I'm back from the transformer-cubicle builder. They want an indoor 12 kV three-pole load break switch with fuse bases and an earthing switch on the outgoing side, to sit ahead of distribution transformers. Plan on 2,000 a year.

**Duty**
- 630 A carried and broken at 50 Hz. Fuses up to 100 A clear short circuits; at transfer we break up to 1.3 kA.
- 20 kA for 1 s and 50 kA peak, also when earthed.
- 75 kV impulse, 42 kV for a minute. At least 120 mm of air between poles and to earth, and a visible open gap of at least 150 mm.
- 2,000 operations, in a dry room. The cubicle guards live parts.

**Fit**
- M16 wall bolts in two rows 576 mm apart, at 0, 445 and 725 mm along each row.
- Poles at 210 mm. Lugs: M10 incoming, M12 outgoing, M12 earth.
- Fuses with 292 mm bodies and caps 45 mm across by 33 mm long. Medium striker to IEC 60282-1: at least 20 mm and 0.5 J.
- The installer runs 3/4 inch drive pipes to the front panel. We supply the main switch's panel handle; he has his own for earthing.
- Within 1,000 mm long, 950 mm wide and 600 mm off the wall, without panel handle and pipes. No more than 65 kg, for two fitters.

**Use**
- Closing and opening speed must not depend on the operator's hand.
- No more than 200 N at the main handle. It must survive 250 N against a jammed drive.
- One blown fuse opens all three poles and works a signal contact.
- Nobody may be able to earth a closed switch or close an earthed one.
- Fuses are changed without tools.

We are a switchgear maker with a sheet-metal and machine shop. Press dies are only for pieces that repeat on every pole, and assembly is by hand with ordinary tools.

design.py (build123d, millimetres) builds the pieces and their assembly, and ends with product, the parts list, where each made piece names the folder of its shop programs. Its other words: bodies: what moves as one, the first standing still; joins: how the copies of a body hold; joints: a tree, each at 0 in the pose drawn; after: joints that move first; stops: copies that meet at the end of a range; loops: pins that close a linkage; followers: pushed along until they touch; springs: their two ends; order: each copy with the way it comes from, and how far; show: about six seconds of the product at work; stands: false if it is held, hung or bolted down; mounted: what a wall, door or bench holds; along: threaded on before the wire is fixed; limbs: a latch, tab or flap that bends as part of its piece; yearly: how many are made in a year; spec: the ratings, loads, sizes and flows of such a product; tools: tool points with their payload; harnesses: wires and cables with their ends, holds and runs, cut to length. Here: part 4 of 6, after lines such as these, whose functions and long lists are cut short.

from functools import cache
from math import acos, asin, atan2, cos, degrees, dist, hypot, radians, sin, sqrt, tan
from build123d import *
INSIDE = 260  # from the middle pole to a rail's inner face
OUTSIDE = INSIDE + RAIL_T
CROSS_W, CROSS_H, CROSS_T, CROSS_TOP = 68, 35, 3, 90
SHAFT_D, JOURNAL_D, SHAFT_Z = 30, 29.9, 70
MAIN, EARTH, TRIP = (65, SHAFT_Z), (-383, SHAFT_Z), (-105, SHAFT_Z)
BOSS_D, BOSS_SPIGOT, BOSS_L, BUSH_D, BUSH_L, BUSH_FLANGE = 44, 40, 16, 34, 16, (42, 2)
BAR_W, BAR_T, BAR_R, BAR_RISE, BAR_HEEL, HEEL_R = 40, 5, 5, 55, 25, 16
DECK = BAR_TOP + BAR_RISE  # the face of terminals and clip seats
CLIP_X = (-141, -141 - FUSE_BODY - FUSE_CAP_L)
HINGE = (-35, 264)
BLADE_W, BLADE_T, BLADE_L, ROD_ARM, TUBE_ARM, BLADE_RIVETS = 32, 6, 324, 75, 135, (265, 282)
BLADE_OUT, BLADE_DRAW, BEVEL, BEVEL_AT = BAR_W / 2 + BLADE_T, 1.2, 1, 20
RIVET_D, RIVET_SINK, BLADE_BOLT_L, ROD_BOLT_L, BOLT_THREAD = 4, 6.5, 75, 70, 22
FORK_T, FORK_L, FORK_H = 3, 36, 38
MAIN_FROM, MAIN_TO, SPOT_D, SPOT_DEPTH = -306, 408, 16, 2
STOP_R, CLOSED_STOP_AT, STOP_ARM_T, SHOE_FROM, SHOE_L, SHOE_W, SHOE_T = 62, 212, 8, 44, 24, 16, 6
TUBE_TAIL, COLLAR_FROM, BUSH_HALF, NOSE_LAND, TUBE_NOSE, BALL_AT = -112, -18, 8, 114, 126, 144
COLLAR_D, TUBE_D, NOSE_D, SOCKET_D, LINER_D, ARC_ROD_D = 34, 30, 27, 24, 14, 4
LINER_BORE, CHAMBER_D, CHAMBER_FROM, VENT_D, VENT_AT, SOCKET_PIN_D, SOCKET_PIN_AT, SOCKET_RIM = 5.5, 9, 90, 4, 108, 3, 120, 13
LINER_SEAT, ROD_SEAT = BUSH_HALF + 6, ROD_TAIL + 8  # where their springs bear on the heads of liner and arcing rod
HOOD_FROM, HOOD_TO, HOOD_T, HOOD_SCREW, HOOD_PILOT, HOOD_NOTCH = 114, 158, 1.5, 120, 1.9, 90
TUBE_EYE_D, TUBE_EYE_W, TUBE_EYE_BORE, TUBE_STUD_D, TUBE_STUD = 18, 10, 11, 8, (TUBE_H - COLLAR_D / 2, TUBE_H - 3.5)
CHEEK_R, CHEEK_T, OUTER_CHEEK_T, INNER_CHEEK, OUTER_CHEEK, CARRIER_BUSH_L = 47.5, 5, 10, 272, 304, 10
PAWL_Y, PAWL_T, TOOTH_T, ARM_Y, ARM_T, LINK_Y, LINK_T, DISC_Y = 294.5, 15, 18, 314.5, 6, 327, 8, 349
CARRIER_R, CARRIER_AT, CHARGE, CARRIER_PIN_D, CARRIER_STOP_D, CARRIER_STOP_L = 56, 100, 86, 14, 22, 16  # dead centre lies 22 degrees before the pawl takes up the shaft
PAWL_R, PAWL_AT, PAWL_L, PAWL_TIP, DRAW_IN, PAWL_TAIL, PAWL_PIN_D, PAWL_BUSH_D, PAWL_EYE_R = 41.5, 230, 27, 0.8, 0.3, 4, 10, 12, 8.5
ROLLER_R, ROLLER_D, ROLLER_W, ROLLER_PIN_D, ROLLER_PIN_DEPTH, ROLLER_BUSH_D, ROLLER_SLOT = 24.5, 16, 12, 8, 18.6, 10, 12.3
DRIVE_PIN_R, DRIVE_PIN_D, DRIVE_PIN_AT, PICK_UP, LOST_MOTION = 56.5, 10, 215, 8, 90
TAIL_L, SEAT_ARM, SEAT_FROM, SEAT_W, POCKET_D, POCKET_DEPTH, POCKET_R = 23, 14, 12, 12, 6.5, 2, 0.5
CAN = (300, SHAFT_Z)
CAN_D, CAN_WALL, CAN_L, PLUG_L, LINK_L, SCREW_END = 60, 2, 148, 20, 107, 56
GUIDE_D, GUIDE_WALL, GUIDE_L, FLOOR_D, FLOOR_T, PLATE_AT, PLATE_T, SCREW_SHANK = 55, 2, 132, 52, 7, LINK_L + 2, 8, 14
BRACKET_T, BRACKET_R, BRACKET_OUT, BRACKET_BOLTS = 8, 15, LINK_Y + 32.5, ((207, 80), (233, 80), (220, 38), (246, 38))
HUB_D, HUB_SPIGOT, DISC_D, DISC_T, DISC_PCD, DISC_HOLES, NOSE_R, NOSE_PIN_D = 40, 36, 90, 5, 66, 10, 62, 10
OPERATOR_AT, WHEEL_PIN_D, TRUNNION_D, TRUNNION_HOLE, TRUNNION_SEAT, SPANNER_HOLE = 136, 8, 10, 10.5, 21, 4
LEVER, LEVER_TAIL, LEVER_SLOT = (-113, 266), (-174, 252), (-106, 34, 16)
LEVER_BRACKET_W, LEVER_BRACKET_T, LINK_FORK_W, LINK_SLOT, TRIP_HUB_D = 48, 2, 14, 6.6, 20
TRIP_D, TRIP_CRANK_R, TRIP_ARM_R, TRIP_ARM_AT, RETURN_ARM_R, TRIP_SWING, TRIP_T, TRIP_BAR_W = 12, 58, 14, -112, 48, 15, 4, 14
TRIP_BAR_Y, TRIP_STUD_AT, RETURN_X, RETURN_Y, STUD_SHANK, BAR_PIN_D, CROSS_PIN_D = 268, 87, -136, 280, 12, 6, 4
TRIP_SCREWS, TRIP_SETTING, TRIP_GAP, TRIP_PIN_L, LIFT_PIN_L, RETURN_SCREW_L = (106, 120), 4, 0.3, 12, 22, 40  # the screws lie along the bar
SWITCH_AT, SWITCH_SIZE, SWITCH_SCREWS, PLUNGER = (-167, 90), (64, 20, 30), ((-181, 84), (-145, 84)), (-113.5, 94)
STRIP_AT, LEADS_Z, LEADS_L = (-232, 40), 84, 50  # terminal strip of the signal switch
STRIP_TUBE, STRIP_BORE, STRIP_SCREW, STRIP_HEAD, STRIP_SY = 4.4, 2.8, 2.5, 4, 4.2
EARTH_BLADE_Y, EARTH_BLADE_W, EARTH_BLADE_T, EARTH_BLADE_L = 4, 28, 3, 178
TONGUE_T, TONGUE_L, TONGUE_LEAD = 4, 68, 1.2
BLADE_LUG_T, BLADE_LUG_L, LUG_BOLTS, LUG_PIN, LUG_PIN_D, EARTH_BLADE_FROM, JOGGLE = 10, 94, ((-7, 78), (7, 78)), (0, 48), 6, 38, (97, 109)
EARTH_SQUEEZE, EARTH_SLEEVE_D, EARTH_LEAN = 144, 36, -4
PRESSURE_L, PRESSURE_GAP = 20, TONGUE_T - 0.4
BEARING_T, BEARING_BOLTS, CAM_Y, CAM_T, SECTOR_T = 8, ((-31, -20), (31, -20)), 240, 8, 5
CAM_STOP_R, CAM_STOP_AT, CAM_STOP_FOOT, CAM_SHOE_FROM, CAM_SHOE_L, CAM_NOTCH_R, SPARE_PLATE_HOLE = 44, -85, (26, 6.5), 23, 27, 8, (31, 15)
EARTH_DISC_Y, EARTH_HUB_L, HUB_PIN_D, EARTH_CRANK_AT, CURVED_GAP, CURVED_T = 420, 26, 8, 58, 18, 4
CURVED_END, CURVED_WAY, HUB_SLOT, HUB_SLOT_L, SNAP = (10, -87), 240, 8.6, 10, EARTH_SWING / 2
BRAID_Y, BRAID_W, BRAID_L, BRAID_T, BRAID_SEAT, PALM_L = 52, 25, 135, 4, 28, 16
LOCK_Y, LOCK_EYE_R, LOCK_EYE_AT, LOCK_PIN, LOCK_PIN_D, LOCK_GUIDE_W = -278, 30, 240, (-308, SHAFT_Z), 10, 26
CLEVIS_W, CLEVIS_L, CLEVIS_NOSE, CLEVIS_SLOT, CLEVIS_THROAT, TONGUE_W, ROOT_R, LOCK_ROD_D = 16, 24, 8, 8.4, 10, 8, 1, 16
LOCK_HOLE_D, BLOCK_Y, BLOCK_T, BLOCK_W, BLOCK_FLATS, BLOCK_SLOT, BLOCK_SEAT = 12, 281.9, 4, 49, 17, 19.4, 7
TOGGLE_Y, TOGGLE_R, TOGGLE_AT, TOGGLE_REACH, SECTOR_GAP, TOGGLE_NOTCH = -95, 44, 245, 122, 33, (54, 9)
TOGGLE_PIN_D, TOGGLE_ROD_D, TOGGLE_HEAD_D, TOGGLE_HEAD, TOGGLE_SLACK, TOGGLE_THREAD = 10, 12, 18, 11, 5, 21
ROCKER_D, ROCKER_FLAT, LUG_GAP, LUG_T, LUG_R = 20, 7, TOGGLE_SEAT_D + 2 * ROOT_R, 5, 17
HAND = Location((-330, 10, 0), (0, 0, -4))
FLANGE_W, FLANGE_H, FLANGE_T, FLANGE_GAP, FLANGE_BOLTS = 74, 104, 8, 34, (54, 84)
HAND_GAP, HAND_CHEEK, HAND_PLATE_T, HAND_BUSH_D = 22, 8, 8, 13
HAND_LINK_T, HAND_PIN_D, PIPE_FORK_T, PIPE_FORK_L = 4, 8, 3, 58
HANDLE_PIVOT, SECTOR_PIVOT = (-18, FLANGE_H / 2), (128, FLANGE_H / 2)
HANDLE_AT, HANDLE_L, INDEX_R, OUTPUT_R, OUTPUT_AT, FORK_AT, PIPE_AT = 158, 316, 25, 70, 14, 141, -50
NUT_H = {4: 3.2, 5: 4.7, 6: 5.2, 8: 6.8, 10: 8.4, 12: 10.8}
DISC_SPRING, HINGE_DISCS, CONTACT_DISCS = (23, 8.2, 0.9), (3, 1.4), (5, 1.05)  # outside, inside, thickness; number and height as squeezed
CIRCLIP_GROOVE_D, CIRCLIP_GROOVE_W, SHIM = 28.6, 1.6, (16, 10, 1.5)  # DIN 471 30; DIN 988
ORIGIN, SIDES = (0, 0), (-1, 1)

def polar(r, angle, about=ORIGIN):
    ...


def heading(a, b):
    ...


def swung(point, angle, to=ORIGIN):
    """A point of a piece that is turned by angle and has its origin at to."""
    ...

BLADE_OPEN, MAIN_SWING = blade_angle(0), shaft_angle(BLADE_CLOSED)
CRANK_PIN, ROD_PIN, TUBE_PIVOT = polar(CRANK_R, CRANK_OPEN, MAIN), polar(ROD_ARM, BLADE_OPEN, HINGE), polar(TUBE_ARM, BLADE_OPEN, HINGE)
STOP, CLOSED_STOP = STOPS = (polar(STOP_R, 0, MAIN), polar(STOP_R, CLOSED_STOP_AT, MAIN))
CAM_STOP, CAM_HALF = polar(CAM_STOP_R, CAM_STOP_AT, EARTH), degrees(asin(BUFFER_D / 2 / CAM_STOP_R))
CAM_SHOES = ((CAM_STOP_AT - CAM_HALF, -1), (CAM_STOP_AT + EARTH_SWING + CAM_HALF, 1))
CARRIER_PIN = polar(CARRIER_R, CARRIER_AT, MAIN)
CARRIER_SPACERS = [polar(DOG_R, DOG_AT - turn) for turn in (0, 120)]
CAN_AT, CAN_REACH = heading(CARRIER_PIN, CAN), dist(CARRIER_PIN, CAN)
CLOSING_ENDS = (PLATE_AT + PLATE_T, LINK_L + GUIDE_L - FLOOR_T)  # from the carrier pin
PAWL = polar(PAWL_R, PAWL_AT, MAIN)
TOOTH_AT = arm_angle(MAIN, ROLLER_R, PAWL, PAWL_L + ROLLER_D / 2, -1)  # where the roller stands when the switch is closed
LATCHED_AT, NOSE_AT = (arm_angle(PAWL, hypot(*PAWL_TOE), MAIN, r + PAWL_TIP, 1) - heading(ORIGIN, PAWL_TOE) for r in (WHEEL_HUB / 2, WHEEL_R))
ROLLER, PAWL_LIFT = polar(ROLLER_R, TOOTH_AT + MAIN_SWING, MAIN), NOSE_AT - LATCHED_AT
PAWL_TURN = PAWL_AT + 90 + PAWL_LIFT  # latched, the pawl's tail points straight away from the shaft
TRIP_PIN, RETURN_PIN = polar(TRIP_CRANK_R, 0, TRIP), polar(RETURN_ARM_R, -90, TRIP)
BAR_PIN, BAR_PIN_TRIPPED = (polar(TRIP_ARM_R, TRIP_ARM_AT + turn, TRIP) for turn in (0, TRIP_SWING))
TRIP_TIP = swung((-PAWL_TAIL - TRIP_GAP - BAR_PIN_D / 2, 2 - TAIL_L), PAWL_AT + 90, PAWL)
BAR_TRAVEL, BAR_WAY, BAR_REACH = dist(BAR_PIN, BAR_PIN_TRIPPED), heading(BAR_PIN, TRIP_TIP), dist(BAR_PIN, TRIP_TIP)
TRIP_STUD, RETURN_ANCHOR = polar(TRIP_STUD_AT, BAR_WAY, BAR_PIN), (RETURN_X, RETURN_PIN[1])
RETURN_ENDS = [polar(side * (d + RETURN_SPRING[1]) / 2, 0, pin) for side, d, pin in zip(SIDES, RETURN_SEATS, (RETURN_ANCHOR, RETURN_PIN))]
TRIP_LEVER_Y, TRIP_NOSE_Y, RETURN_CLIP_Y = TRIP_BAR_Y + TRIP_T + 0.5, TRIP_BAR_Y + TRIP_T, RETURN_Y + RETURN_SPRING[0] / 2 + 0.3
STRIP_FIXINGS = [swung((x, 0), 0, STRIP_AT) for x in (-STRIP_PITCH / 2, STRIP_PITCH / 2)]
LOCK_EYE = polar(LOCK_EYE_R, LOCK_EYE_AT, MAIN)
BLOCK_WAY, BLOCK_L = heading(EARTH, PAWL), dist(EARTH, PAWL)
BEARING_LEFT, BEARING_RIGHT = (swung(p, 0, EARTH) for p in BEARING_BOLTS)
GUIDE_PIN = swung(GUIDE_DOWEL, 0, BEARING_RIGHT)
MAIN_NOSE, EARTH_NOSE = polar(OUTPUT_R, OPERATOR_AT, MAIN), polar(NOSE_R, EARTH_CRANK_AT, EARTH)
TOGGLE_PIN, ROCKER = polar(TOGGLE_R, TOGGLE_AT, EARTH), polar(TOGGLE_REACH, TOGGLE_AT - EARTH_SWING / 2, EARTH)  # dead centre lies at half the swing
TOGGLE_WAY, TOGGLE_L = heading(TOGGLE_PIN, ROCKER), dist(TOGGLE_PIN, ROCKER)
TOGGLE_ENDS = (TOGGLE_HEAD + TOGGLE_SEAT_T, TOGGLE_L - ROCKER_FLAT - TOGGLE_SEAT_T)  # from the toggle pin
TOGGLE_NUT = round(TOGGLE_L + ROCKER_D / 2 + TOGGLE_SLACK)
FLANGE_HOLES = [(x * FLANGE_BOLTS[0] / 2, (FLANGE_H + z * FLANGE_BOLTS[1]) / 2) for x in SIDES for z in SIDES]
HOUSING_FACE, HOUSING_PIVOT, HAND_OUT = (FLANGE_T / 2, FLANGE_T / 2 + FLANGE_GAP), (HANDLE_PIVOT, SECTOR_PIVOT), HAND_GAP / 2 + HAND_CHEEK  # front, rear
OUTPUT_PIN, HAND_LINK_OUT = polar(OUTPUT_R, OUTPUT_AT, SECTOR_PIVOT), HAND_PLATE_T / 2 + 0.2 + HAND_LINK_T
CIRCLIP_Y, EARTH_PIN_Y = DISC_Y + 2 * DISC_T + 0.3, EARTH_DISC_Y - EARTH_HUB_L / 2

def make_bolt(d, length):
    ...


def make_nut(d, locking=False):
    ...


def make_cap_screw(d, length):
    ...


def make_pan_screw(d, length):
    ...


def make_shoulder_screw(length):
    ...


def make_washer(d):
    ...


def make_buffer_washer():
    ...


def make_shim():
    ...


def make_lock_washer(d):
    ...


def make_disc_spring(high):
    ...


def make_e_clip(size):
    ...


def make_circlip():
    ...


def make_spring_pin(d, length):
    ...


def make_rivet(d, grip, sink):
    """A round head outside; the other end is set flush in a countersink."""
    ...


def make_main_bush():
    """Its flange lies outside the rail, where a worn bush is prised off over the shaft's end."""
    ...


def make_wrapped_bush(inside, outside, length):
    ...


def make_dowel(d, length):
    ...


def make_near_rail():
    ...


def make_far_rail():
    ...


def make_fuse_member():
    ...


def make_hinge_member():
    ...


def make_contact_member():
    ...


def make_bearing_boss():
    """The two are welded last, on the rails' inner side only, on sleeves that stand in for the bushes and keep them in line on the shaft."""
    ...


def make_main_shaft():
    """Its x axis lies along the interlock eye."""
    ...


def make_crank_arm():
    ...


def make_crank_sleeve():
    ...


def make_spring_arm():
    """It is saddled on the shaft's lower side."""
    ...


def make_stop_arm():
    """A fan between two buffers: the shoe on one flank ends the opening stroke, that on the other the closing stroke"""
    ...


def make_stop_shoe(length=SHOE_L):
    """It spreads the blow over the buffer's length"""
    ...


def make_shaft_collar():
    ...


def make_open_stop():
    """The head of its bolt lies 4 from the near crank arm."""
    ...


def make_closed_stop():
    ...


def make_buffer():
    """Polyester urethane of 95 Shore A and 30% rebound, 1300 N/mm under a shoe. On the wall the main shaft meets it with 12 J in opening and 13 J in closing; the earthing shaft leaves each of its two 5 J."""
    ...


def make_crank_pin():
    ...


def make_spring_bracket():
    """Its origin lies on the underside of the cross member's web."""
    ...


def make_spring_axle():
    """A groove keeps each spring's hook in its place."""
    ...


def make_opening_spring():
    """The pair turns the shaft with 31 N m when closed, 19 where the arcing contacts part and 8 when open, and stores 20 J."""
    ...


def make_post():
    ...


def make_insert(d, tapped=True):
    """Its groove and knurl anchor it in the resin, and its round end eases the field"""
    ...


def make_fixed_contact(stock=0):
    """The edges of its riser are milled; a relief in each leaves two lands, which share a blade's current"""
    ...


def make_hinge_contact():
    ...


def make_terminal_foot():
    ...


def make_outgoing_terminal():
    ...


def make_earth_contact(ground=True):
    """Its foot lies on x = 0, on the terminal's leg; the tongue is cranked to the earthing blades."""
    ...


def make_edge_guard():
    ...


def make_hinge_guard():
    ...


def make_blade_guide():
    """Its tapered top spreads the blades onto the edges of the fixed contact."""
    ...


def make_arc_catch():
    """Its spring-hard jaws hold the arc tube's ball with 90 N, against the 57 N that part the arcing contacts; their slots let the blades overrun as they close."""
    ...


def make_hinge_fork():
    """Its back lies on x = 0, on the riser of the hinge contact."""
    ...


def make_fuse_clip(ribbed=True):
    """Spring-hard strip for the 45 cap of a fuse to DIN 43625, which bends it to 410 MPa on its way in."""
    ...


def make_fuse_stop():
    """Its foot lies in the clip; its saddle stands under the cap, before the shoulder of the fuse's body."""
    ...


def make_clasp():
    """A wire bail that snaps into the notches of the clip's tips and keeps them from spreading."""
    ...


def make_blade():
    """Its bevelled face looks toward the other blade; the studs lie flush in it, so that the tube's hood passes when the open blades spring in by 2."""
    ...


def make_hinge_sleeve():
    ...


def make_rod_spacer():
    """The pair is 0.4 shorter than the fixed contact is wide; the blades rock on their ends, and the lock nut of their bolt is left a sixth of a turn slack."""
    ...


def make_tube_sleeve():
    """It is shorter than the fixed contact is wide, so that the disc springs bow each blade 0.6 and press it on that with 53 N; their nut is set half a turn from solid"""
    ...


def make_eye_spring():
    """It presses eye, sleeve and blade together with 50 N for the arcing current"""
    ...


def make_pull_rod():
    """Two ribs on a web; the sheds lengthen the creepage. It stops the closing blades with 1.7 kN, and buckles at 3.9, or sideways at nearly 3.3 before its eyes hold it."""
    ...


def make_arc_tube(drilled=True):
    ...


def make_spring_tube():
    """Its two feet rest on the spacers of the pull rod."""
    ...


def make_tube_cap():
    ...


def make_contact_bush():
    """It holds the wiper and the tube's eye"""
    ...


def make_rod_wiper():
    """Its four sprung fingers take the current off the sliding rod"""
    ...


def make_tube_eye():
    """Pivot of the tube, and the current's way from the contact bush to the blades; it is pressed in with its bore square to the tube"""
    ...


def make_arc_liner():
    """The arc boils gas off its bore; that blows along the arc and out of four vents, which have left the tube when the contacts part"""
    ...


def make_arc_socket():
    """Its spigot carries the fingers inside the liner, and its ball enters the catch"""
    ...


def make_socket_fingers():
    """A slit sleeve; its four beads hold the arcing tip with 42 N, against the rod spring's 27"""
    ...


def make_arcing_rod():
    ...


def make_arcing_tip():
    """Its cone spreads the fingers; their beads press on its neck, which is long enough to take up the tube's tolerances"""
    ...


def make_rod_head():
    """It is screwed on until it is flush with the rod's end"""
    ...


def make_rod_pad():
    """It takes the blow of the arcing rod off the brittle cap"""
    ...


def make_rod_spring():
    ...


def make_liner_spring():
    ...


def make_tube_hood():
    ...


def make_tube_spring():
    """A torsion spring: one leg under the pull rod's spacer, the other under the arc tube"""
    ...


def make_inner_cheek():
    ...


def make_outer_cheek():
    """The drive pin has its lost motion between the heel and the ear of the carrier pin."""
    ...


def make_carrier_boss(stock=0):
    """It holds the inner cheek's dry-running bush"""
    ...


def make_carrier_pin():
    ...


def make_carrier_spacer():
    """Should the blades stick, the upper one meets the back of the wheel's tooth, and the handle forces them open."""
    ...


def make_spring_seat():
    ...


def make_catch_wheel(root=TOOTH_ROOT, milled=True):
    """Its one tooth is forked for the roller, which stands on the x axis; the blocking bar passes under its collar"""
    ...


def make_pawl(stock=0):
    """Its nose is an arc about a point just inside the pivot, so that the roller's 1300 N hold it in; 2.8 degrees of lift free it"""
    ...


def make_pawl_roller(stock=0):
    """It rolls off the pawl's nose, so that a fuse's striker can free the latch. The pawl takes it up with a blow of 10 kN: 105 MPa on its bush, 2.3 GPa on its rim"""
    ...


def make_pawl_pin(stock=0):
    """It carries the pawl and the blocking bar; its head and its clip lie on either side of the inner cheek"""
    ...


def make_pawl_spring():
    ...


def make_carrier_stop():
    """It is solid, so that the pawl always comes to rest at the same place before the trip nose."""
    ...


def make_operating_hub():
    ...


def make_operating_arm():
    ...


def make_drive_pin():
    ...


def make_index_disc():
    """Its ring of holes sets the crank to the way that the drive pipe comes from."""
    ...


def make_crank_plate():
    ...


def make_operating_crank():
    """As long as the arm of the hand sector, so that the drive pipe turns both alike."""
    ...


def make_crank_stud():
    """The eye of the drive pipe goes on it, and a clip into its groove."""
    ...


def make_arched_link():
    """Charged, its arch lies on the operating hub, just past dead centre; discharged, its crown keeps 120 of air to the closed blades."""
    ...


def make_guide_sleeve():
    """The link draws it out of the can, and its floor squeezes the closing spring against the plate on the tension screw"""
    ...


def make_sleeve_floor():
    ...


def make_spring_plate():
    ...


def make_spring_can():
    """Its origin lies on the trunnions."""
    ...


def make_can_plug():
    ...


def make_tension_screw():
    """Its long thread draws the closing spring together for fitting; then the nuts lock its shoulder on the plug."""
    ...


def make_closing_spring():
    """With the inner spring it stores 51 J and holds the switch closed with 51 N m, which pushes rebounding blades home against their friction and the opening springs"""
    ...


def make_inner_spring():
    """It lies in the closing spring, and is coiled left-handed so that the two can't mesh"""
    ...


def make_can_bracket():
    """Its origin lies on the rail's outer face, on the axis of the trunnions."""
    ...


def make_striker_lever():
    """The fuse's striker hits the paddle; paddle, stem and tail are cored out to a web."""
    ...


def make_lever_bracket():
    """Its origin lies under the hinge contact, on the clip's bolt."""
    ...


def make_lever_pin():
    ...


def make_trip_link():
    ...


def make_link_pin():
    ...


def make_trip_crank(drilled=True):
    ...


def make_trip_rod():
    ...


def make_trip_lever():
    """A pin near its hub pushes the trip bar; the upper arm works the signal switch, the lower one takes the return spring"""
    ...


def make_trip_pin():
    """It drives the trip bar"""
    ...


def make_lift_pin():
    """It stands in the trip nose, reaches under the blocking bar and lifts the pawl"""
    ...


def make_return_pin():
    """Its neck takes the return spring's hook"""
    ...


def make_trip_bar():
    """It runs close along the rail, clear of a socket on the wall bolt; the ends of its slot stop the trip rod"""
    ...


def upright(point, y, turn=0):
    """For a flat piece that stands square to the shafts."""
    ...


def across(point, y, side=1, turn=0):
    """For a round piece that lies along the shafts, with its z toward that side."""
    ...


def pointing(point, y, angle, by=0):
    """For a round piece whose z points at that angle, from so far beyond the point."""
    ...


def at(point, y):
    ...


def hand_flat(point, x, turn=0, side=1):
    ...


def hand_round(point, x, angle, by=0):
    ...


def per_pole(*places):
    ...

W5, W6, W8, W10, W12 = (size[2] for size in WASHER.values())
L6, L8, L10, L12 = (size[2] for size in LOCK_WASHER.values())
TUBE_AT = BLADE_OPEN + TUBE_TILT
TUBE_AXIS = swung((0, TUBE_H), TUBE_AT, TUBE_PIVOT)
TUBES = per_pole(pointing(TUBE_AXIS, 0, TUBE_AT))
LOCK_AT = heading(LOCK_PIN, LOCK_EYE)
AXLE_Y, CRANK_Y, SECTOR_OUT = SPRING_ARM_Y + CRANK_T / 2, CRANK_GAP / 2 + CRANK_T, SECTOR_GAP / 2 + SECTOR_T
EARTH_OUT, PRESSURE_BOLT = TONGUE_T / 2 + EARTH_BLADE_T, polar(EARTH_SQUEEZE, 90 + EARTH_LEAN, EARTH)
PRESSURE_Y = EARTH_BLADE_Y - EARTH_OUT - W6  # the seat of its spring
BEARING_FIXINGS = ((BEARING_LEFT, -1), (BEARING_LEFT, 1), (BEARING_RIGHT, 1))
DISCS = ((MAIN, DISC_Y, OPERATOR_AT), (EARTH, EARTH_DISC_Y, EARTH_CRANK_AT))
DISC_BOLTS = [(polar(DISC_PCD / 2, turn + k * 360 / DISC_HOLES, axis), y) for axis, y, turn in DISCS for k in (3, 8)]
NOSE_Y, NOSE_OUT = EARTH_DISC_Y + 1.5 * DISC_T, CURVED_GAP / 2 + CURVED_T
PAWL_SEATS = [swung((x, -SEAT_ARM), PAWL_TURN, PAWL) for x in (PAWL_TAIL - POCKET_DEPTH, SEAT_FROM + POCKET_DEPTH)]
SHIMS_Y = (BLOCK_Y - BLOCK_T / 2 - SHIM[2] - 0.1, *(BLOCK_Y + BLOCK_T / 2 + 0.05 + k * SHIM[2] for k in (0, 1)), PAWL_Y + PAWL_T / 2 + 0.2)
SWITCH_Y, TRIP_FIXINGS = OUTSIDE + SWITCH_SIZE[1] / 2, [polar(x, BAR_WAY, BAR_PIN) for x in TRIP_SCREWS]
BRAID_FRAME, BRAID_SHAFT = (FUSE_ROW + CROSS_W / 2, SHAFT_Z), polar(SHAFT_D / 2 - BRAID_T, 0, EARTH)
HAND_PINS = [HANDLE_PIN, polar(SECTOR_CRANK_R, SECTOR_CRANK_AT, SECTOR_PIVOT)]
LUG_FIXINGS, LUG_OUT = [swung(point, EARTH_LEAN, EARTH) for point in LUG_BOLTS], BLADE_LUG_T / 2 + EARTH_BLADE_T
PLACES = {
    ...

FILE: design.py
    "Rod bolt": per_pole(across(ROD_PIN, BLADE_OUT)),
    "Hinge sleeve": per_pole(across(HINGE, FORK_T + 0.1 - BAR_W / 2)),
    "Rod spacer": per_pole(*(across(ROD_PIN, 0, side) for side in SIDES)),
    "Tube sleeve": per_pole(upright(TUBE_PIVOT, 0)),
    "Eye spring": per_pole(across(TUBE_PIVOT, -TUBE_EYE_W / 2, -1)),
    "Pull rod": per_pole(upright(CRANK_PIN, 0, heading(CRANK_PIN, ROD_PIN))),
    "Crank pin": per_pole(across(CRANK_PIN, -CRANK_Y)),
    "Crank clip": per_pole(across(CRANK_PIN, CRANK_Y + 0.3, turn=-90)),
    "Arc tube": TUBES,
    "Spring tube": TUBES,
    "Tube cap": TUBES,
    "Contact bush": TUBES,
    "Rod wiper": TUBES,
    "Tube eye": per_pole(pointing(TUBE_PIVOT, 0, TUBE_AT + 90)),
    "Arc liner": TUBES,
    "Arc socket": TUBES,

    "Socket pin": per_pole(across(polar(SOCKET_PIN_AT, TUBE_AT, TUBE_AXIS), LINER_D / 2)),
    "Socket fingers": TUBES,
    "Arcing rod": TUBES,
    "Arcing tip": TUBES,
    "Rod head": TUBES,
    "Rod pad": [tube * Pos(0, 0, TUBE_TAIL) for tube in TUBES],
    "Rod spring": [tube * Pos(0, 0, ROD_SEAT) for tube in TUBES],
    "Liner spring": [tube * Pos(0, 0, LINER_SEAT) for tube in TUBES],
    "Tube hood": TUBES,
    "Hood screw": [tube * Location((0, NOSE_D / 2 + HOOD_T, HOOD_SCREW), (-90, 0, 0)) for tube in TUBES],
    "Tube spring": per_pole(upright(TUBE_PIVOT, 0, BLADE_OPEN)),
    "Carrier boss": [across(MAIN, INNER_CHEEK + CHEEK_T, -1)],
    "Carrier bush": [across(MAIN, y, -1) for y in (INNER_CHEEK + CHEEK_T, OUTER_CHEEK + OUTER_CHEEK_T)],
    "Inner cheek": [upright(MAIN, INNER_CHEEK + CHEEK_T / 2)],
    "Outer cheek": [upright(MAIN, OUTER_CHEEK + OUTER_CHEEK_T / 2)],
    "Carrier pin": [across(CARRIER_PIN, OUTER_CHEEK)],
    "Carrier clip": [across(CARRIER_PIN, LINK_Y + LINK_T / 2 + 0.2, turn=-90)],
    "Carrier spacer": [across(swung(point, 0, MAIN), INNER_CHEEK) for point in CARRIER_SPACERS],
    "Spring seat": [upright(swung((SEAT_FROM, -SEAT_ARM), PAWL_TURN, PAWL), INNER_CHEEK + CHEEK_T, PAWL_TURN)],
    "Catch wheel": [across(MAIN, PAWL_Y + TOOTH_T / 2, turn=TOOTH_AT + MAIN_SWING)],
    "Wheel pin": [pointing(MAIN, PAWL_Y, LOCK_EYE_AT - 90, HUB_D / 2)],
    "Pawl": [upright(PAWL, PAWL_Y, NOSE_AT)],
    "Pawl bush": [across(PAWL, PAWL_Y - PAWL_T / 2)],
    "Pawl roller": [across(ROLLER, PAWL_Y - ROLLER_W / 2)],
    "Roller bush": [across(ROLLER, PAWL_Y - ROLLER_W / 2)],
    "Roller pin": [across(ROLLER, PAWL_Y - TOOTH_T / 2)],
    "Pawl pin": [across(PAWL, INNER_CHEEK)],
    "Pawl clip": [across(PAWL, INNER_CHEEK + CHEEK_T + 0.2, turn=PAWL_AT - 180)],
    "Pawl shim": [across(PAWL, y) for y in SHIMS_Y],
    "Pawl spring": [pointing(PAWL_SEATS[0], PAWL_Y, PAWL_TURN)],
    "Carrier stop": [across(STOP, OUTSIDE)],
    "Carrier stop bolt": [across(STOP, OUTSIDE + CARRIER_STOP_L)],
    "Carrier stop washer": [across(STOP, INSIDE, -1)],
    "Carrier stop nut": [across(STOP, INSIDE - W10, -1)],
    "Operating hub": [across(MAIN, DISC_Y)],
    "Operating arm": [upright(MAIN, ARM_Y + ARM_T / 2, DRIVE_PIN_AT)],
    "Drive pin": [across(polar(DRIVE_PIN_R, DRIVE_PIN_AT, MAIN), ARM_Y + ARM_T, -1)],
    "Circlip": [across(MAIN, CIRCLIP_Y), *(across(EARTH, BLOCK_Y + side * (BLOCK_SEAT / 2 + CIRCLIP_GROOVE_W), -side, BLOCK_WAY - side * 90) for side in SIDES)],
    "Index disc": [upright(axis, y + DISC_T / 2, turn) for axis, y, turn in DISCS],
    "Operating crank": [upright(MAIN, DISC_Y + 1.5 * DISC_T, OPERATOR_AT)],
    "Crank plate": [upright(EARTH, NOSE_Y, EARTH_CRANK_AT)],
    "Disc bolt": [across(point, y + 2 * DISC_T) for point, y in DISC_BOLTS],
    "Disc nut": [across(point, y, -1) for point, y in DISC_BOLTS],
    "Crank stud": [across(MAIN_NOSE, DISC_Y + DISC_T)],
    "Arched link": [upright(CARRIER_PIN, LINK_Y, CAN_AT)],
    "Guide sleeve": [pointing(CARRIER_PIN, LINK_Y, CAN_AT, LINK_L)],
    "Sleeve floor": [pointing(CARRIER_PIN, LINK_Y, CAN_AT, CLOSING_ENDS[1])],
    "Spring plate": [pointing(CARRIER_PIN, LINK_Y, CAN_AT, PLATE_AT)],
    "Closing spring": [pointing(CARRIER_PIN, LINK_Y, CAN_AT, CLOSING_ENDS[0])],
    "Inner spring": [pointing(CARRIER_PIN, LINK_Y, CAN_AT, CLOSING_ENDS[0])],
    "Spring can": [pointing(CAN, LINK_Y, CAN_AT)],
    "Can plug": [pointing(CAN, LINK_Y, CAN_AT)],
    "Tension screw": [pointing(CAN, LINK_Y, CAN_AT)],
    "Tension nut": [pointing(CAN, LINK_Y, CAN_AT, PLUG_L / 2 + k * NUT_H[10]) for k in (0, 1)],
    "Can bracket": [Pos(at(CAN, OUTSIDE))],
    "Bracket bolt": [across(point, OUTSIDE + BRACKET_T) for point in BRACKET_BOLTS],
    "Bracket nut": [across(point, INSIDE, -1) for point in BRACKET_BOLTS],
    "Inner trunnion": [across(CAN, LINK_Y - TRUNNION_SEAT, -1)],
    "Outer trunnion": [across(CAN, LINK_Y + TRUNNION_SEAT)],
    "Trunnion washer": [across(CAN, BRACKET_OUT - 0.2, -1)],
    "Striker lever": per_pole(upright(LEVER, 0)),
    "Lever bracket": per_pole(Pos(CLIP_X[0], 0, DECK - BAR_T)),
    "Lever pin": per_pole(across(LEVER, -LEVER_BRACKET_W / 2)),
    "Lever clip": per_pole(across(LEVER, LEVER_BRACKET_W / 2 + 0.3, turn=90)),
    "Trip link": per_pole(upright(TRIP_PIN, 0, heading(TRIP_PIN, LEVER_TAIL))),
    "Link pin": per_pole(*(across(point, -LINK_FORK_W / 2) for point in (TRIP_PIN, LEVER_TAIL))),
    "Link clip": per_pole(*(across(point, LINK_FORK_W / 2 + 0.3, turn=90) for point in (TRIP_PIN, LEVER_TAIL))),
    "Trip crank": per_pole(upright(TRIP, 0)),
    "Trip crank pin": per_pole(pointing(TRIP, 0, 90, TRIP_HUB_D / 2)),
    "Trip rod": [across(TRIP, 0)],
    "Trip rod clip": [across(TRIP, side * (OUTSIDE + 0.3), side, -90) for side in SIDES],
    "Trip lever": [upright(TRIP, TRIP_LEVER_Y)],
    "Trip pin": [across(BAR_PIN, TRIP_BAR_Y - TRIP_T / 2 - 1)],
    "Lift pin": [across(TRIP_TIP, TRIP_NOSE_Y - TRIP_T / 2)],
    "Return pin": [across(RETURN_PIN, TRIP_LEVER_Y - TRIP_T / 2)],
    "Trip bar": [upright(BAR_PIN, TRIP_BAR_Y, BAR_WAY)],
    "Trip nose": [upright(BAR_PIN, TRIP_NOSE_Y, BAR_WAY)],
    "Trip screw": [across(point, TRIP_NOSE_Y + TRIP_T / 2 + W5) for point in TRIP_FIXINGS],
    "Trip washer": [across(point, TRIP_NOSE_Y + TRIP_T / 2) for point in TRIP_FIXINGS],
    "Bar clip": [across(TRIP_STUD, TRIP_BAR_Y + TRIP_T / 2 + 0.3, turn=-90)],
    "Trip stud": [across(TRIP_STUD, OUTSIDE)],
    "Stud nut": [across(TRIP_STUD, INSIDE, -1)],
    "Return spring": [pointing(RETURN_ENDS[0], RETURN_Y, 0) * Rot(0, 0, 90)],
    "Return clip": [across(RETURN_PIN, RETURN_CLIP_Y, turn=-90)],
    "Return screw": [across(RETURN_ANCHOR, RETURN_CLIP_Y + 6.5 - RETURN_SCREW_L, -1)],
    "Return nut": [across(RETURN_ANCHOR, INSIDE, -1)],
    "Return lock nut": [across(RETURN_ANCHOR, y) for y in (OUTSIDE, RETURN_CLIP_Y)],
    "Signal switch": [upright(SWITCH_AT, SWITCH_Y)],
    "Signal plunger": [pointing(PLUNGER, SWITCH_Y, 180)],
    "Switch screw": [across(point, OUTSIDE + SWITCH_SIZE[1]) for point in SWITCH_SCREWS],
    "Switch nut": [across(point, INSIDE, -1) for point in SWITCH_SCREWS],
    "Strip housing": [across(STRIP_AT, OUTSIDE)],
    "Strip tubes": [across(STRIP_AT, OUTSIDE)],
    "Strip screws": [across(STRIP_AT, OUTSIDE)],
    "Strip fixing screw": [across(point, OUTSIDE + STRIP_TUBE + 2) for point in STRIP_FIXINGS],
    "Earthing shaft": [across(EARTH, 0)],
    "Blade sleeve": per_pole(across(EARTH, EARTH_BLADE_Y - 18)),
    "Blade lug": per_pole(upright(EARTH, EARTH_BLADE_Y, EARTH_LEAN)),
    "Earthing blade": per_pole(*(upright(EARTH, EARTH_BLADE_Y, EARTH_LEAN) * Rot(0, turn, 0) for turn in (0, 180))),
    "Lug pin": per_pole(across(swung(LUG_PIN, EARTH_LEAN, EARTH), EARTH_BLADE_Y + LUG_OUT)),
    "Lug bolt": per_pole(*(across(point, EARTH_BLADE_Y - LUG_OUT, -1, EARTH_LEAN + 30) for point in LUG_FIXINGS)),
    "Lug washer": per_pole(*(across(point, EARTH_BLADE_Y + LUG_OUT) for point in LUG_FIXINGS)),
    "Lug nut": per_pole(*(across(point, EARTH_BLADE_Y + LUG_OUT + L6, turn=EARTH_LEAN + 30) for point in LUG_FIXINGS)),
    "Pressure bolt": per_pole(across(PRESSURE_BOLT, PRESSURE_Y - PRESSURE_L, -1)),
    "Pressure spring": per_pole(across(PRESSURE_BOLT, PRESSURE_Y, -1)),
    "Pressure washer": per_pole(across(PRESSURE_BOLT, PRESSURE_Y)),
    "Pressure spacer": per_pole(across(PRESSURE_BOLT, EARTH_BLADE_Y - TONGUE_T / 2)),
    "Pressure nut": per_pole(across(PRESSURE_BOLT, EARTH_BLADE_Y + EARTH_OUT)),
    "Stop cam": [upright(EARTH, side * CAM_Y) for side in SIDES],
    "Cam shoe": [across(swung((CAM_SHOE_FROM, side * SHOE_T / 2), angle, EARTH), end * (CAM_Y + CAM_T / 2), -end, angle) for end in SIDES for angle, side in CAM_SHOES],
    "Cam ring": [across(EARTH, side * (CAM_Y + CAM_T / 2), side) for side in SIDES],
    "Link sector": [upright(EARTH, TOGGLE_Y + side * (SECTOR_GAP + SECTOR_T) / 2) for side in SIDES],
    "Toggle pin": [across(TOGGLE_PIN, TOGGLE_Y - SECTOR_OUT)],
    "Toggle clip": [across(TOGGLE_PIN, TOGGLE_Y + SECTOR_OUT + 0.3, turn=90)],
    "Toggle spacer": [across(TOGGLE_PIN, TOGGLE_Y + side * SECTOR_GAP / 2, -side) for side in SIDES],
    "Toggle rod": [pointing(TOGGLE_PIN, TOGGLE_Y, TOGGLE_WAY)],
    "Toggle seat": [pointing(TOGGLE_PIN, TOGGLE_Y, TOGGLE_WAY, TOGGLE_HEAD), pointing(ROCKER, TOGGLE_Y, TOGGLE_WAY + 180, ROCKER_FLAT)],
    "Toggle spring": [pointing(TOGGLE_PIN, TOGGLE_Y, TOGGLE_WAY, TOGGLE_ENDS[0])],
    "Toggle nut": [pointing(TOGGLE_PIN, TOGGLE_Y, TOGGLE_WAY, TOGGLE_NUT)],
    "Toggle rocker": [across(ROCKER, TOGGLE_Y, turn=TOGGLE_WAY + 180)],
    "Toggle lug": [upright(ROCKER, TOGGLE_Y + side * (LUG_GAP + LUG_T) / 2) for side in SIDES],
    "Bearing plate": [upright(EARTH, side * (INSIDE - BEARING_T / 2)) for side in SIDES],
    "Cam stop": [across(CAM_STOP, side * (INSIDE - BEARING_T), -side) for side in SIDES],
    "Bearing bolt": [across(point, side * (INSIDE - BEARING_T), -side) for point, side in BEARING_FIXINGS],
    "Guide bolt": [across(BEARING_RIGHT, BEARING_T - INSIDE)],
    "Bearing washer": [*(across(point, side * OUTSIDE, side) for point, side in BEARING_FIXINGS), across(BEARING_RIGHT, -OUTSIDE - LOCK_GUIDE_W, -1)],
    "Bearing nut": [*(across(point, side * (OUTSIDE + W8), side) for point, side in BEARING_FIXINGS), across(BEARING_RIGHT, -OUTSIDE - LOCK_GUIDE_W - W8, -1)],
    "Braid palm": [pointing(point, BRAID_Y, 0) for point in (BRAID_FRAME, BRAID_SHAFT)],
    "Braid bolt": [pointing(point, BRAID_Y, 0, BRAID_T + L10) for point in (BRAID_FRAME, BRAID_SHAFT)],
    "Braid washer": [pointing(point, BRAID_Y, 0, BRAID_T) for point in (BRAID_FRAME, BRAID_SHAFT)],
    "Braid nut": [pointing(BRAID_FRAME, BRAID_Y, 180, CROSS_T)],
    "Earthing hub": [across(EARTH, EARTH_DISC_Y)],
    "Hub pin": [pointing(EARTH, EARTH_PIN_Y, 90, HUB_D / 2)],
    "Curved link": [upright(EARTH_NOSE, NOSE_Y + side * (CURVED_GAP + CURVED_T) / 2) for side in SIDES],
    "Link stud": [pointing(swung(CURVED_END, 0, EARTH_NOSE), NOSE_Y, CURVED_WAY)],
    "Link spacer": [across(EARTH_NOSE, NOSE_Y + side * CURVED_GAP / 2, -side) for side in SIDES],
    "Nose pin": [across(EARTH_NOSE, NOSE_Y - NOSE_OUT)],
    "Nose clip": [across(EARTH_NOSE, NOSE_Y + NOSE_OUT + 0.3, turn=-90)],
    "Interlock eye": [pointing(LOCK_EYE, LOCK_Y, LOCK_EYE_AT)],
    "Eye nut": [pointing(MAIN, LOCK_Y, LOCK_EYE_AT - 180, SHAFT_D / 2 - SPOT_DEPTH)],
    "Interlock pin": [pointing(LOCK_PIN, LOCK_Y, 0)],
    "Interlock guide": [upright(BEARING_RIGHT, -OUTSIDE)],
    "Guide dowel": [across(GUIDE_PIN, -INSIDE)],
    "Interlock rod": [pointing(LOCK_PIN, LOCK_Y, LOCK_AT)],
    "Clevis": [pointing(LOCK_PIN, LOCK_Y, LOCK_AT), pointing(LOCK_EYE, LOCK_Y, LOCK_AT + 180)],
    "Clevis nut": [pointing(LOCK_PIN, LOCK_Y, LOCK_AT, CLEVIS_L), pointing(LOCK_EYE, LOCK_Y, LOCK_AT + 180, CLEVIS_L)],
    "Clevis pin": [across(point, LOCK_Y - CLEVIS_W / 2) for point in (LOCK_PIN, LOCK_EYE)],
    "Clevis clip": [across(point, LOCK_Y + CLEVIS_W / 2 + 0.3, turn=-45) for point in (LOCK_PIN, LOCK_EYE)],
    "Blocking bar": [upright(EARTH, BLOCK_Y, BLOCK_WAY)],
    "Front housing": [HAND],
    "Rear housing": [HAND],
    "Setting nut": [hand_round((face, z), x, angle) for face, angle in zip(HOUSING_FACE, (0, 180)) for x, z in FLANGE_HOLES],
    "Flange bolt": [hand_round((0, z), x, 180, FLANGE_T / 2) for x, z in FLANGE_HOLES],
    "Flange nut": [hand_round((0, z), x, 0, FLANGE_GAP + 1.5 * FLANGE_T) for x, z in FLANGE_HOLES],
    "Handle hub": [hand_flat(HANDLE_PIVOT, 0, HANDLE_AT)],
    "Handle shank": [hand_round(HANDLE_PIVOT, 0, HANDLE_AT)],
    "Handle grip": [hand_round(HANDLE_PIVOT, 0, HANDLE_AT, HANDLE_L)],
    "Hand link": [hand_flat(HAND_PINS[0], side * (HAND_LINK_OUT - HAND_LINK_T / 2), heading(*HAND_PINS)) for side in SIDES],
    "Hand link pin": [hand_flat(point, -HAND_LINK_OUT) for point in HAND_PINS],
    "Hand link clip": [hand_flat(point, HAND_LINK_OUT + 0.3, 90) for point in HAND_PINS],
    "Hand sector": [hand_flat(SECTOR_PIVOT, 0)],
    "Hand spacer": [hand_flat(point, 0, side=side) for point in (HANDLE_PIVOT, SECTOR_PIVOT, OUTPUT_PIN) for side in SIDES],
    "Pivot bolt": [hand_flat(point, -HAND_OUT, side=-1) for point in (HANDLE_PIVOT, SECTOR_PIVOT)],
    "Pipe fork bolt": [hand_flat(OUTPUT_PIN, -HAND_GAP / 2 - PIPE_FORK_T, side=-1)],
    "Pivot nut": [hand_flat(HANDLE_PIVOT, HAND_OUT), hand_flat(SECTOR_PIVOT, HAND_OUT), hand_flat(OUTPUT_PIN, HAND_GAP / 2 + PIPE_FORK_T)],
    "Pipe fork": [hand_round(OUTPUT_PIN, 0, FORK_AT)],
    "Pipe stud": [hand_round(OUTPUT_PIN, 0, FORK_AT)],
    "Lock barrel": [hand_flat(polar(INDEX_R, 90, HANDLE_PIVOT), HAND_GAP / 2)],
    "Lock plunger": [hand_flat(polar(INDEX_R, 90, HANDLE_PIVOT), HAND_GAP / 2)],
}

if __name__ == "__main__":
    assembly = Compound(
        children=[
            *[place * make_far_rail() for place in PLACES["Far rail"]],  # Far rail
            *[place * make_near_rail() for place in PLACES["Near rail"]],  # Near rail
            *[place * make_fuse_member() for place in PLACES["Fuse member"]],  # Fuse member
            *[place * make_hinge_member() for place in PLACES["Hinge member"]],  # Hinge member
            *[place * make_contact_member() for place in PLACES["Contact member"]],  # Contact member
            *[place * make_bearing_boss() for place in PLACES["Bearing boss"]],  # Bearing boss
            *[place * make_main_bush() for place in PLACES["Main bush"]],  # Main bush
            *[place * make_bolt(12, 25) for place in PLACES["Earth bolt"]],  # Earth bolt
            *[place * make_washer(12) for place in PLACES["Earth washer"]],  # Earth washer
            *[place * make_nut(12) for place in PLACES["Earth nut"]],  # Earth nut
            *[place * make_main_shaft() for place in PLACES["Main shaft"]],  # Main shaft
            *[place * make_crank_arm() for place in PLACES["Crank arm"]],  # Crank arm
            *[place * make_crank_sleeve() for place in PLACES["Crank sleeve"]],  # Crank sleeve
            *[place * make_spring_arm() for place in PLACES["Spring arm"]],  # Spring arm
            *[place * make_stop_arm() for place in PLACES["Stop arm"]],  # Stop arm
            *[place * make_stop_shoe() for place in PLACES["Stop shoe"]],  # Stop shoe
            *[place * make_shaft_collar() for place in PLACES["Shaft collar"]],  # Shaft collar
            *[place * make_open_stop() for place in PLACES["Open stop"]],  # Open stop
            *[place * make_closed_stop() for place in PLACES["Closed stop"]],  # Closed stop
            *[place * make_buffer() for place in PLACES["Buffer"]],  # Buffer
            *[place * make_buffer_washer() for place in PLACES["Buffer washer"]],  # Buffer washer
            *[place * make_bolt(10, 20) for place in PLACES["Buffer bolt"]],  # Buffer bolt
            *[place * make_bolt(10, 45) for place in PLACES["Stop bolt"]],  # Stop bolt
            *[place * make_lock_washer(10) for place in PLACES["Stop washer"]],  # Stop washer
            *[place * make_nut(10) for place in PLACES["Stop nut"]],  # Stop nut
            *[place * make_spring_bracket() for place in PLACES["Spring bracket"]],  # Spring bracket
            *[place * make_bolt(8, 20) for place in PLACES["Anchor bolt"]],  # Anchor bolt
            *[place * make_washer(8) for place in PLACES["Anchor washer"]],  # Anchor washer
            *[place * make_nut(8, True) for place in PLACES["Anchor nut"]],  # Anchor nut
            *[place * make_spring_axle() for place in PLACES["Spring axle"]],  # Spring axle
            *[place * make_e_clip(8) for place in PLACES["Axle clip"]],  # Axle clip
            *[place * make_opening_spring() for place in PLACES["Opening spring"]],  # Opening spring
            *[place * make_post() for place in PLACES["Post"]],  # Post
            *[place * make_insert(12) for place in PLACES["Foot insert"]],  # Foot insert
            *[place * make_insert(10) for place in PLACES["Head insert"]],  # Head insert
            *[place * make_insert(6) for place in PLACES["Side insert"]],  # Side insert
            *[place * make_bolt(12, 25) for place in PLACES["Post bolt"]],  # Post bolt
            *[place * make_lock_washer(12) for place in PLACES["Post washer"]],  # Post washer
            *[place * make_fixed_contact() for place in PLACES["Fixed contact"]],  # Fixed contact
            *[place * make_hinge_contact() for place in PLACES["Hinge contact"]],  # Hinge contact
            *[place * make_terminal_foot() for place in PLACES["Terminal foot"]],  # Terminal foot
            *[place * make_outgoing_terminal() for place in PLACES["Outgoing terminal"]],  # Outgoing terminal
            *[place * make_earth_contact() for place in PLACES["Earth contact"]],  # Earth contact
            *[place * make_lock_washer(10) for place in PLACES["Contact washer"]],  # Contact washer
            *[place * make_cap_screw(10, 20) for place in PLACES["Contact screw"]],  # Contact screw
            *[place * make_bolt(10, 20) for place in PLACES["Foot bolt"]],  # Foot bolt
            *[place * make_lock_washer(6) for place in PLACES["Side washer"]],  # Side washer
            *[place * make_bolt(6, 16) for place in PLACES["Side bolt"]],  # Side bolt
            *[place * make_bolt(6, 25) for place in PLACES["Lap bolt"]],  # Lap bolt
            *[place * make_lock_washer(6) for place in PLACES["Lap washer"]],  # Lap washer
            *[place * make_nut(6) for place in PLACES["Lap nut"]],  # Lap nut
            *[place * make_edge_guard() for place in PLACES["Edge guard"]],  # Edge guard
            *[place * make_hinge_guard() for place in PLACES["Hinge guard"]],  # Hinge guard
            *[place * make_blade_guide() for place in PLACES["Blade guide"]],  # Blade guide
            *[place * make_pan_screw(5, 20) for place in PLACES["Guide screw"]],  # Guide screw
            *[place * make_washer(5) for place in PLACES["Guide washer"]],  # Guide washer
            *[place * make_nut(5, True) for place in PLACES["Guide nut"]],  # Guide nut
            *[place * make_arc_catch() for place in PLACES["Arc catch"]],  # Arc catch
            *[place * make_cap_screw(6, 16) for place in PLACES["Catch screw"]],  # Catch screw
            *[place * make_hinge_fork() for place in PLACES["Hinge fork"]],  # Hinge fork
            *[place * make_bolt(8, 20) for place in PLACES["Fork bolt"]],  # Fork bolt
            *[place * make_lock_washer(8) for place in PLACES["Fork washer"]],  # Fork washer
            *[place * make_nut(8) for place in PLACES["Fork nut"]],  # Fork nut
            *[place * make_fuse_clip() for place in PLACES["Fuse clip"]],  # Fuse clip
            *[place * make_bolt(8, 20) for place in PLACES["Clip bolt"]],  # Clip bolt
            *[place * make_fuse_stop() for place in PLACES["Fuse stop"]],  # Fuse stop
            *[place * make_lock_washer(8) for place in PLACES["Clip lock washer"]],  # Clip lock washer
            *[place * make_nut(8) for place in PLACES["Clip nut"]],  # Clip nut
            *[place * make_clasp() for place in PLACES["Clasp"]],  # Clasp
            *[place * make_blade() for place in PLACES["Blade"]],  # Blade
            *[place * make_rivet(RIVET_D, BLADE_T, RIVET_SINK) for place in PLACES["Arcing stud"]],  # Arcing stud
            *[place * make_bolt(8, BLADE_BOLT_L) for place in PLACES["Blade bolt"]],  # Blade bolt
            *[place * make_disc_spring(HINGE_DISCS[1]) for place in PLACES["Blade disc spring"]],  # Blade disc spring
            *[place * make_disc_spring(CONTACT_DISCS[1]) for place in PLACES["Contact disc spring"]],  # Contact disc spring
            *[place * make_washer(8) for place in PLACES["Blade washer"]],  # Blade washer
            *[place * make_nut(8, True) for place in PLACES["Blade nut"]],  # Blade nut
            *[place * make_bolt(8, ROD_BOLT_L) for place in PLACES["Rod bolt"]],  # Rod bolt
            *[place * make_hinge_sleeve() for place in PLACES["Hinge sleeve"]],  # Hinge sleeve
            *[place * make_rod_spacer() for place in PLACES["Rod spacer"]],  # Rod spacer
            *[place * make_tube_sleeve() for place in PLACES["Tube sleeve"]],  # Tube sleeve
            *[place * make_eye_spring() for place in PLACES["Eye spring"]],  # Eye spring
            *[place * make_pull_rod() for place in PLACES["Pull rod"]],  # Pull rod
            *[place * make_crank_pin() for place in PLACES["Crank pin"]],  # Crank pin
            *[place * make_e_clip(6) for place in PLACES["Crank clip"]],  # Crank clip
            *[place * make_arc_tube() for place in PLACES["Arc tube"]],  # Arc tube
            *[place * make_spring_tube() for place in PLACES["Spring tube"]],  # Spring tube

            *[place * make_tube_cap() for place in PLACES["Tube cap"]],  # Tube cap
            *[place * make_contact_bush() for place in PLACES["Contact bush"]],  # Contact bush
            *[place * make_rod_wiper() for place in PLACES["Rod wiper"]],  # Rod wiper
            *[place * make_tube_eye() for place in PLACES["Tube eye"]],  # Tube eye
            *[place * make_arc_liner() for place in PLACES["Arc liner"]],  # Arc liner
            *[place * make_arc_socket() for place in PLACES["Arc socket"]],  # Arc socket
            *[place * make_spring_pin(SOCKET_PIN_D, LINER_D) for place in PLACES["Socket pin"]],  # Socket pin
            *[place * make_socket_fingers() for place in PLACES["Socket fingers"]],  # Socket fingers
            *[place * make_arcing_rod() for place in PLACES["Arcing rod"]],  # Arcing rod
            *[place * make_arcing_tip() for place in PLACES["Arcing tip"]],  # Arcing tip
            *[place * make_rod_head() for place in PLACES["Rod head"]],  # Rod head
            *[place * make_rod_pad() for place in PLACES["Rod pad"]],  # Rod pad
            *[place * make_rod_spring() for place in PLACES["Rod spring"]],  # Rod spring
            *[place * make_liner_spring() for place in PLACES["Liner spring"]],  # Liner spring
            *[place * make_tube_hood() for place in PLACES["Tube hood"]],  # Tube hood
            *[place * make_pan_screw(2.2, 6.5) for place in PLACES["Hood screw"]],  # Hood screw
            *[place * make_tube_spring() for place in PLACES["Tube spring"]],  # Tube spring
            *[place * make_carrier_boss() for place in PLACES["Carrier boss"]],  # Carrier boss
            *[place * make_wrapped_bush(SHAFT_D, BUSH_D, CARRIER_BUSH_L) for place in PLACES["Carrier bush"]],  # Carrier bush
            *[place * make_inner_cheek() for place in PLACES["Inner cheek"]],  # Inner cheek
            *[place * make_outer_cheek() for place in PLACES["Outer cheek"]],  # Outer cheek
            *[place * make_carrier_pin() for place in PLACES["Carrier pin"]],  # Carrier pin
            *[place * make_e_clip(10) for place in PLACES["Carrier clip"]],  # Carrier clip
            *[place * make_carrier_spacer() for place in PLACES["Carrier spacer"]],  # Carrier spacer
            *[place * make_spring_seat() for place in PLACES["Spring seat"]],  # Spring seat
            *[place * make_catch_wheel() for place in PLACES["Catch wheel"]],  # Catch wheel
            *[place * make_spring_pin(WHEEL_PIN_D, HUB_D) for place in PLACES["Wheel pin"]],  # Wheel pin
            *[place * make_pawl() for place in PLACES["Pawl"]],  # Pawl
            *[place * make_wrapped_bush(PAWL_PIN_D, PAWL_BUSH_D, PAWL_T) for place in PLACES["Pawl bush"]],  # Pawl bush
            *[place * make_pawl_roller() for place in PLACES["Pawl roller"]],  # Pawl roller
            *[place * make_wrapped_bush(ROLLER_PIN_D, ROLLER_BUSH_D, ROLLER_W) for place in PLACES["Roller bush"]],  # Roller bush
            *[place * make_dowel(ROLLER_PIN_D, TOOTH_T) for place in PLACES["Roller pin"]],  # Roller pin
            *[place * make_pawl_pin() for place in PLACES["Pawl pin"]],  # Pawl pin
            *[place * make_e_clip(8) for place in PLACES["Pawl clip"]],  # Pawl clip
            *[place * make_shim() for place in PLACES["Pawl shim"]],  # Pawl shim
            *[place * make_pawl_spring() for place in PLACES["Pawl spring"]],  # Pawl spring
            *[place * make_carrier_stop() for place in PLACES["Carrier stop"]],  # Carrier stop
            *[place * make_bolt(10, 35) for place in PLACES["Carrier stop bolt"]],  # Carrier stop bolt
            *[place * make_washer(10) for place in PLACES["Carrier stop washer"]],  # Carrier stop washer
            *[place * make_nut(10, True) for place in PLACES["Carrier stop nut"]],  # Carrier stop nut
            *[place * make_operating_hub() for place in PLACES["Operating hub"]],  # Operating hub
            *[place * make_operating_arm() for place in PLACES["Operating arm"]],  # Operating arm
            *[place * make_drive_pin() for place in PLACES["Drive pin"]],  # Drive pin
            *[place * make_circlip() for place in PLACES["Circlip"]],  # Circlip
            *[place * make_index_disc() for place in PLACES["Index disc"]],  # Index disc
            *[place * make_operating_crank() for place in PLACES["Operating crank"]],  # Operating crank
            *[place * make_crank_plate() for place in PLACES["Crank plate"]],  # Crank plate
            *[place * make_bolt(8, 20) for place in PLACES["Disc bolt"]],  # Disc bolt
            *[place * make_nut(8, True) for place in PLACES["Disc nut"]],  # Disc nut
            *[place * make_crank_stud() for place in PLACES["Crank stud"]],  # Crank stud
            *[place * make_arched_link() for place in PLACES["Arched link"]],  # Arched link
            *[place * make_guide_sleeve() for place in PLACES["Guide sleeve"]],  # Guide sleeve
            *[place * make_sleeve_floor() for place in PLACES["Sleeve floor"]],  # Sleeve floor
            *[place * make_spring_plate() for place in PLACES["Spring plate"]],  # Spring plate
            *[place * make_closing_spring() for place in PLACES["Closing spring"]],  # Closing spring
            *[place * make_inner_spring() for place in PLACES["Inner spring"]],  # Inner spring
            *[place * make_spring_can() for place in PLACES["Spring can"]],  # Spring can
            *[place * make_can_plug() for place in PLACES["Can plug"]],  # Can plug
            *[place * make_tension_screw() for place in PLACES["Tension screw"]],  # Tension screw
            *[place * make_nut(10) for place in PLACES["Tension nut"]],  # Tension nut
            *[place * make_can_bracket() for place in PLACES["Can bracket"]],  # Can bracket
            *[place * make_bolt(6, 20) for place in PLACES["Bracket bolt"]],  # Bracket bolt
            *[place * make_nut(6, True) for place in PLACES["Bracket nut"]],  # Bracket nut
            *[place * make_shoulder_screw(45) for place in PLACES["Inner trunnion"]],  # Inner trunnion
            *[place * make_shoulder_screw(20) for place in PLACES["Outer trunnion"]],  # Outer trunnion
            *[place * make_washer(10) for place in PLACES["Trunnion washer"]],  # Trunnion washer
            *[place * make_striker_lever() for place in PLACES["Striker lever"]],  # Striker lever
            *[place * make_lever_bracket() for place in PLACES["Lever bracket"]],  # Lever bracket
            *[place * make_lever_pin() for place in PLACES["Lever pin"]],  # Lever pin
            *[place * make_e_clip(5) for place in PLACES["Lever clip"]],  # Lever clip
            *[place * make_trip_link() for place in PLACES["Trip link"]],  # Trip link
            *[place * make_link_pin() for place in PLACES["Link pin"]],  # Link pin
            *[place * make_e_clip(4) for place in PLACES["Link clip"]],  # Link clip
            *[place * make_trip_crank() for place in PLACES["Trip crank"]],  # Trip crank
            *[place * make_spring_pin(CROSS_PIN_D, TRIP_HUB_D) for place in PLACES["Trip crank pin"]],  # Trip crank pin
            *[place * make_trip_rod() for place in PLACES["Trip rod"]],  # Trip rod
            *[place * make_e_clip(10) for place in PLACES["Trip rod clip"]],  # Trip rod clip
            *[place * make_trip_lever() for place in PLACES["Trip lever"]],  # Trip lever
            *[place * make_trip_pin() for place in PLACES["Trip pin"]],  # Trip pin
            *[place * make_lift_pin() for place in PLACES["Lift pin"]],  # Lift pin
            *[place * make_return_pin() for place in PLACES["Return pin"]],  # Return pin
            *[place * make_trip_bar() for place in PLACES["Trip bar"]],  # Trip bar
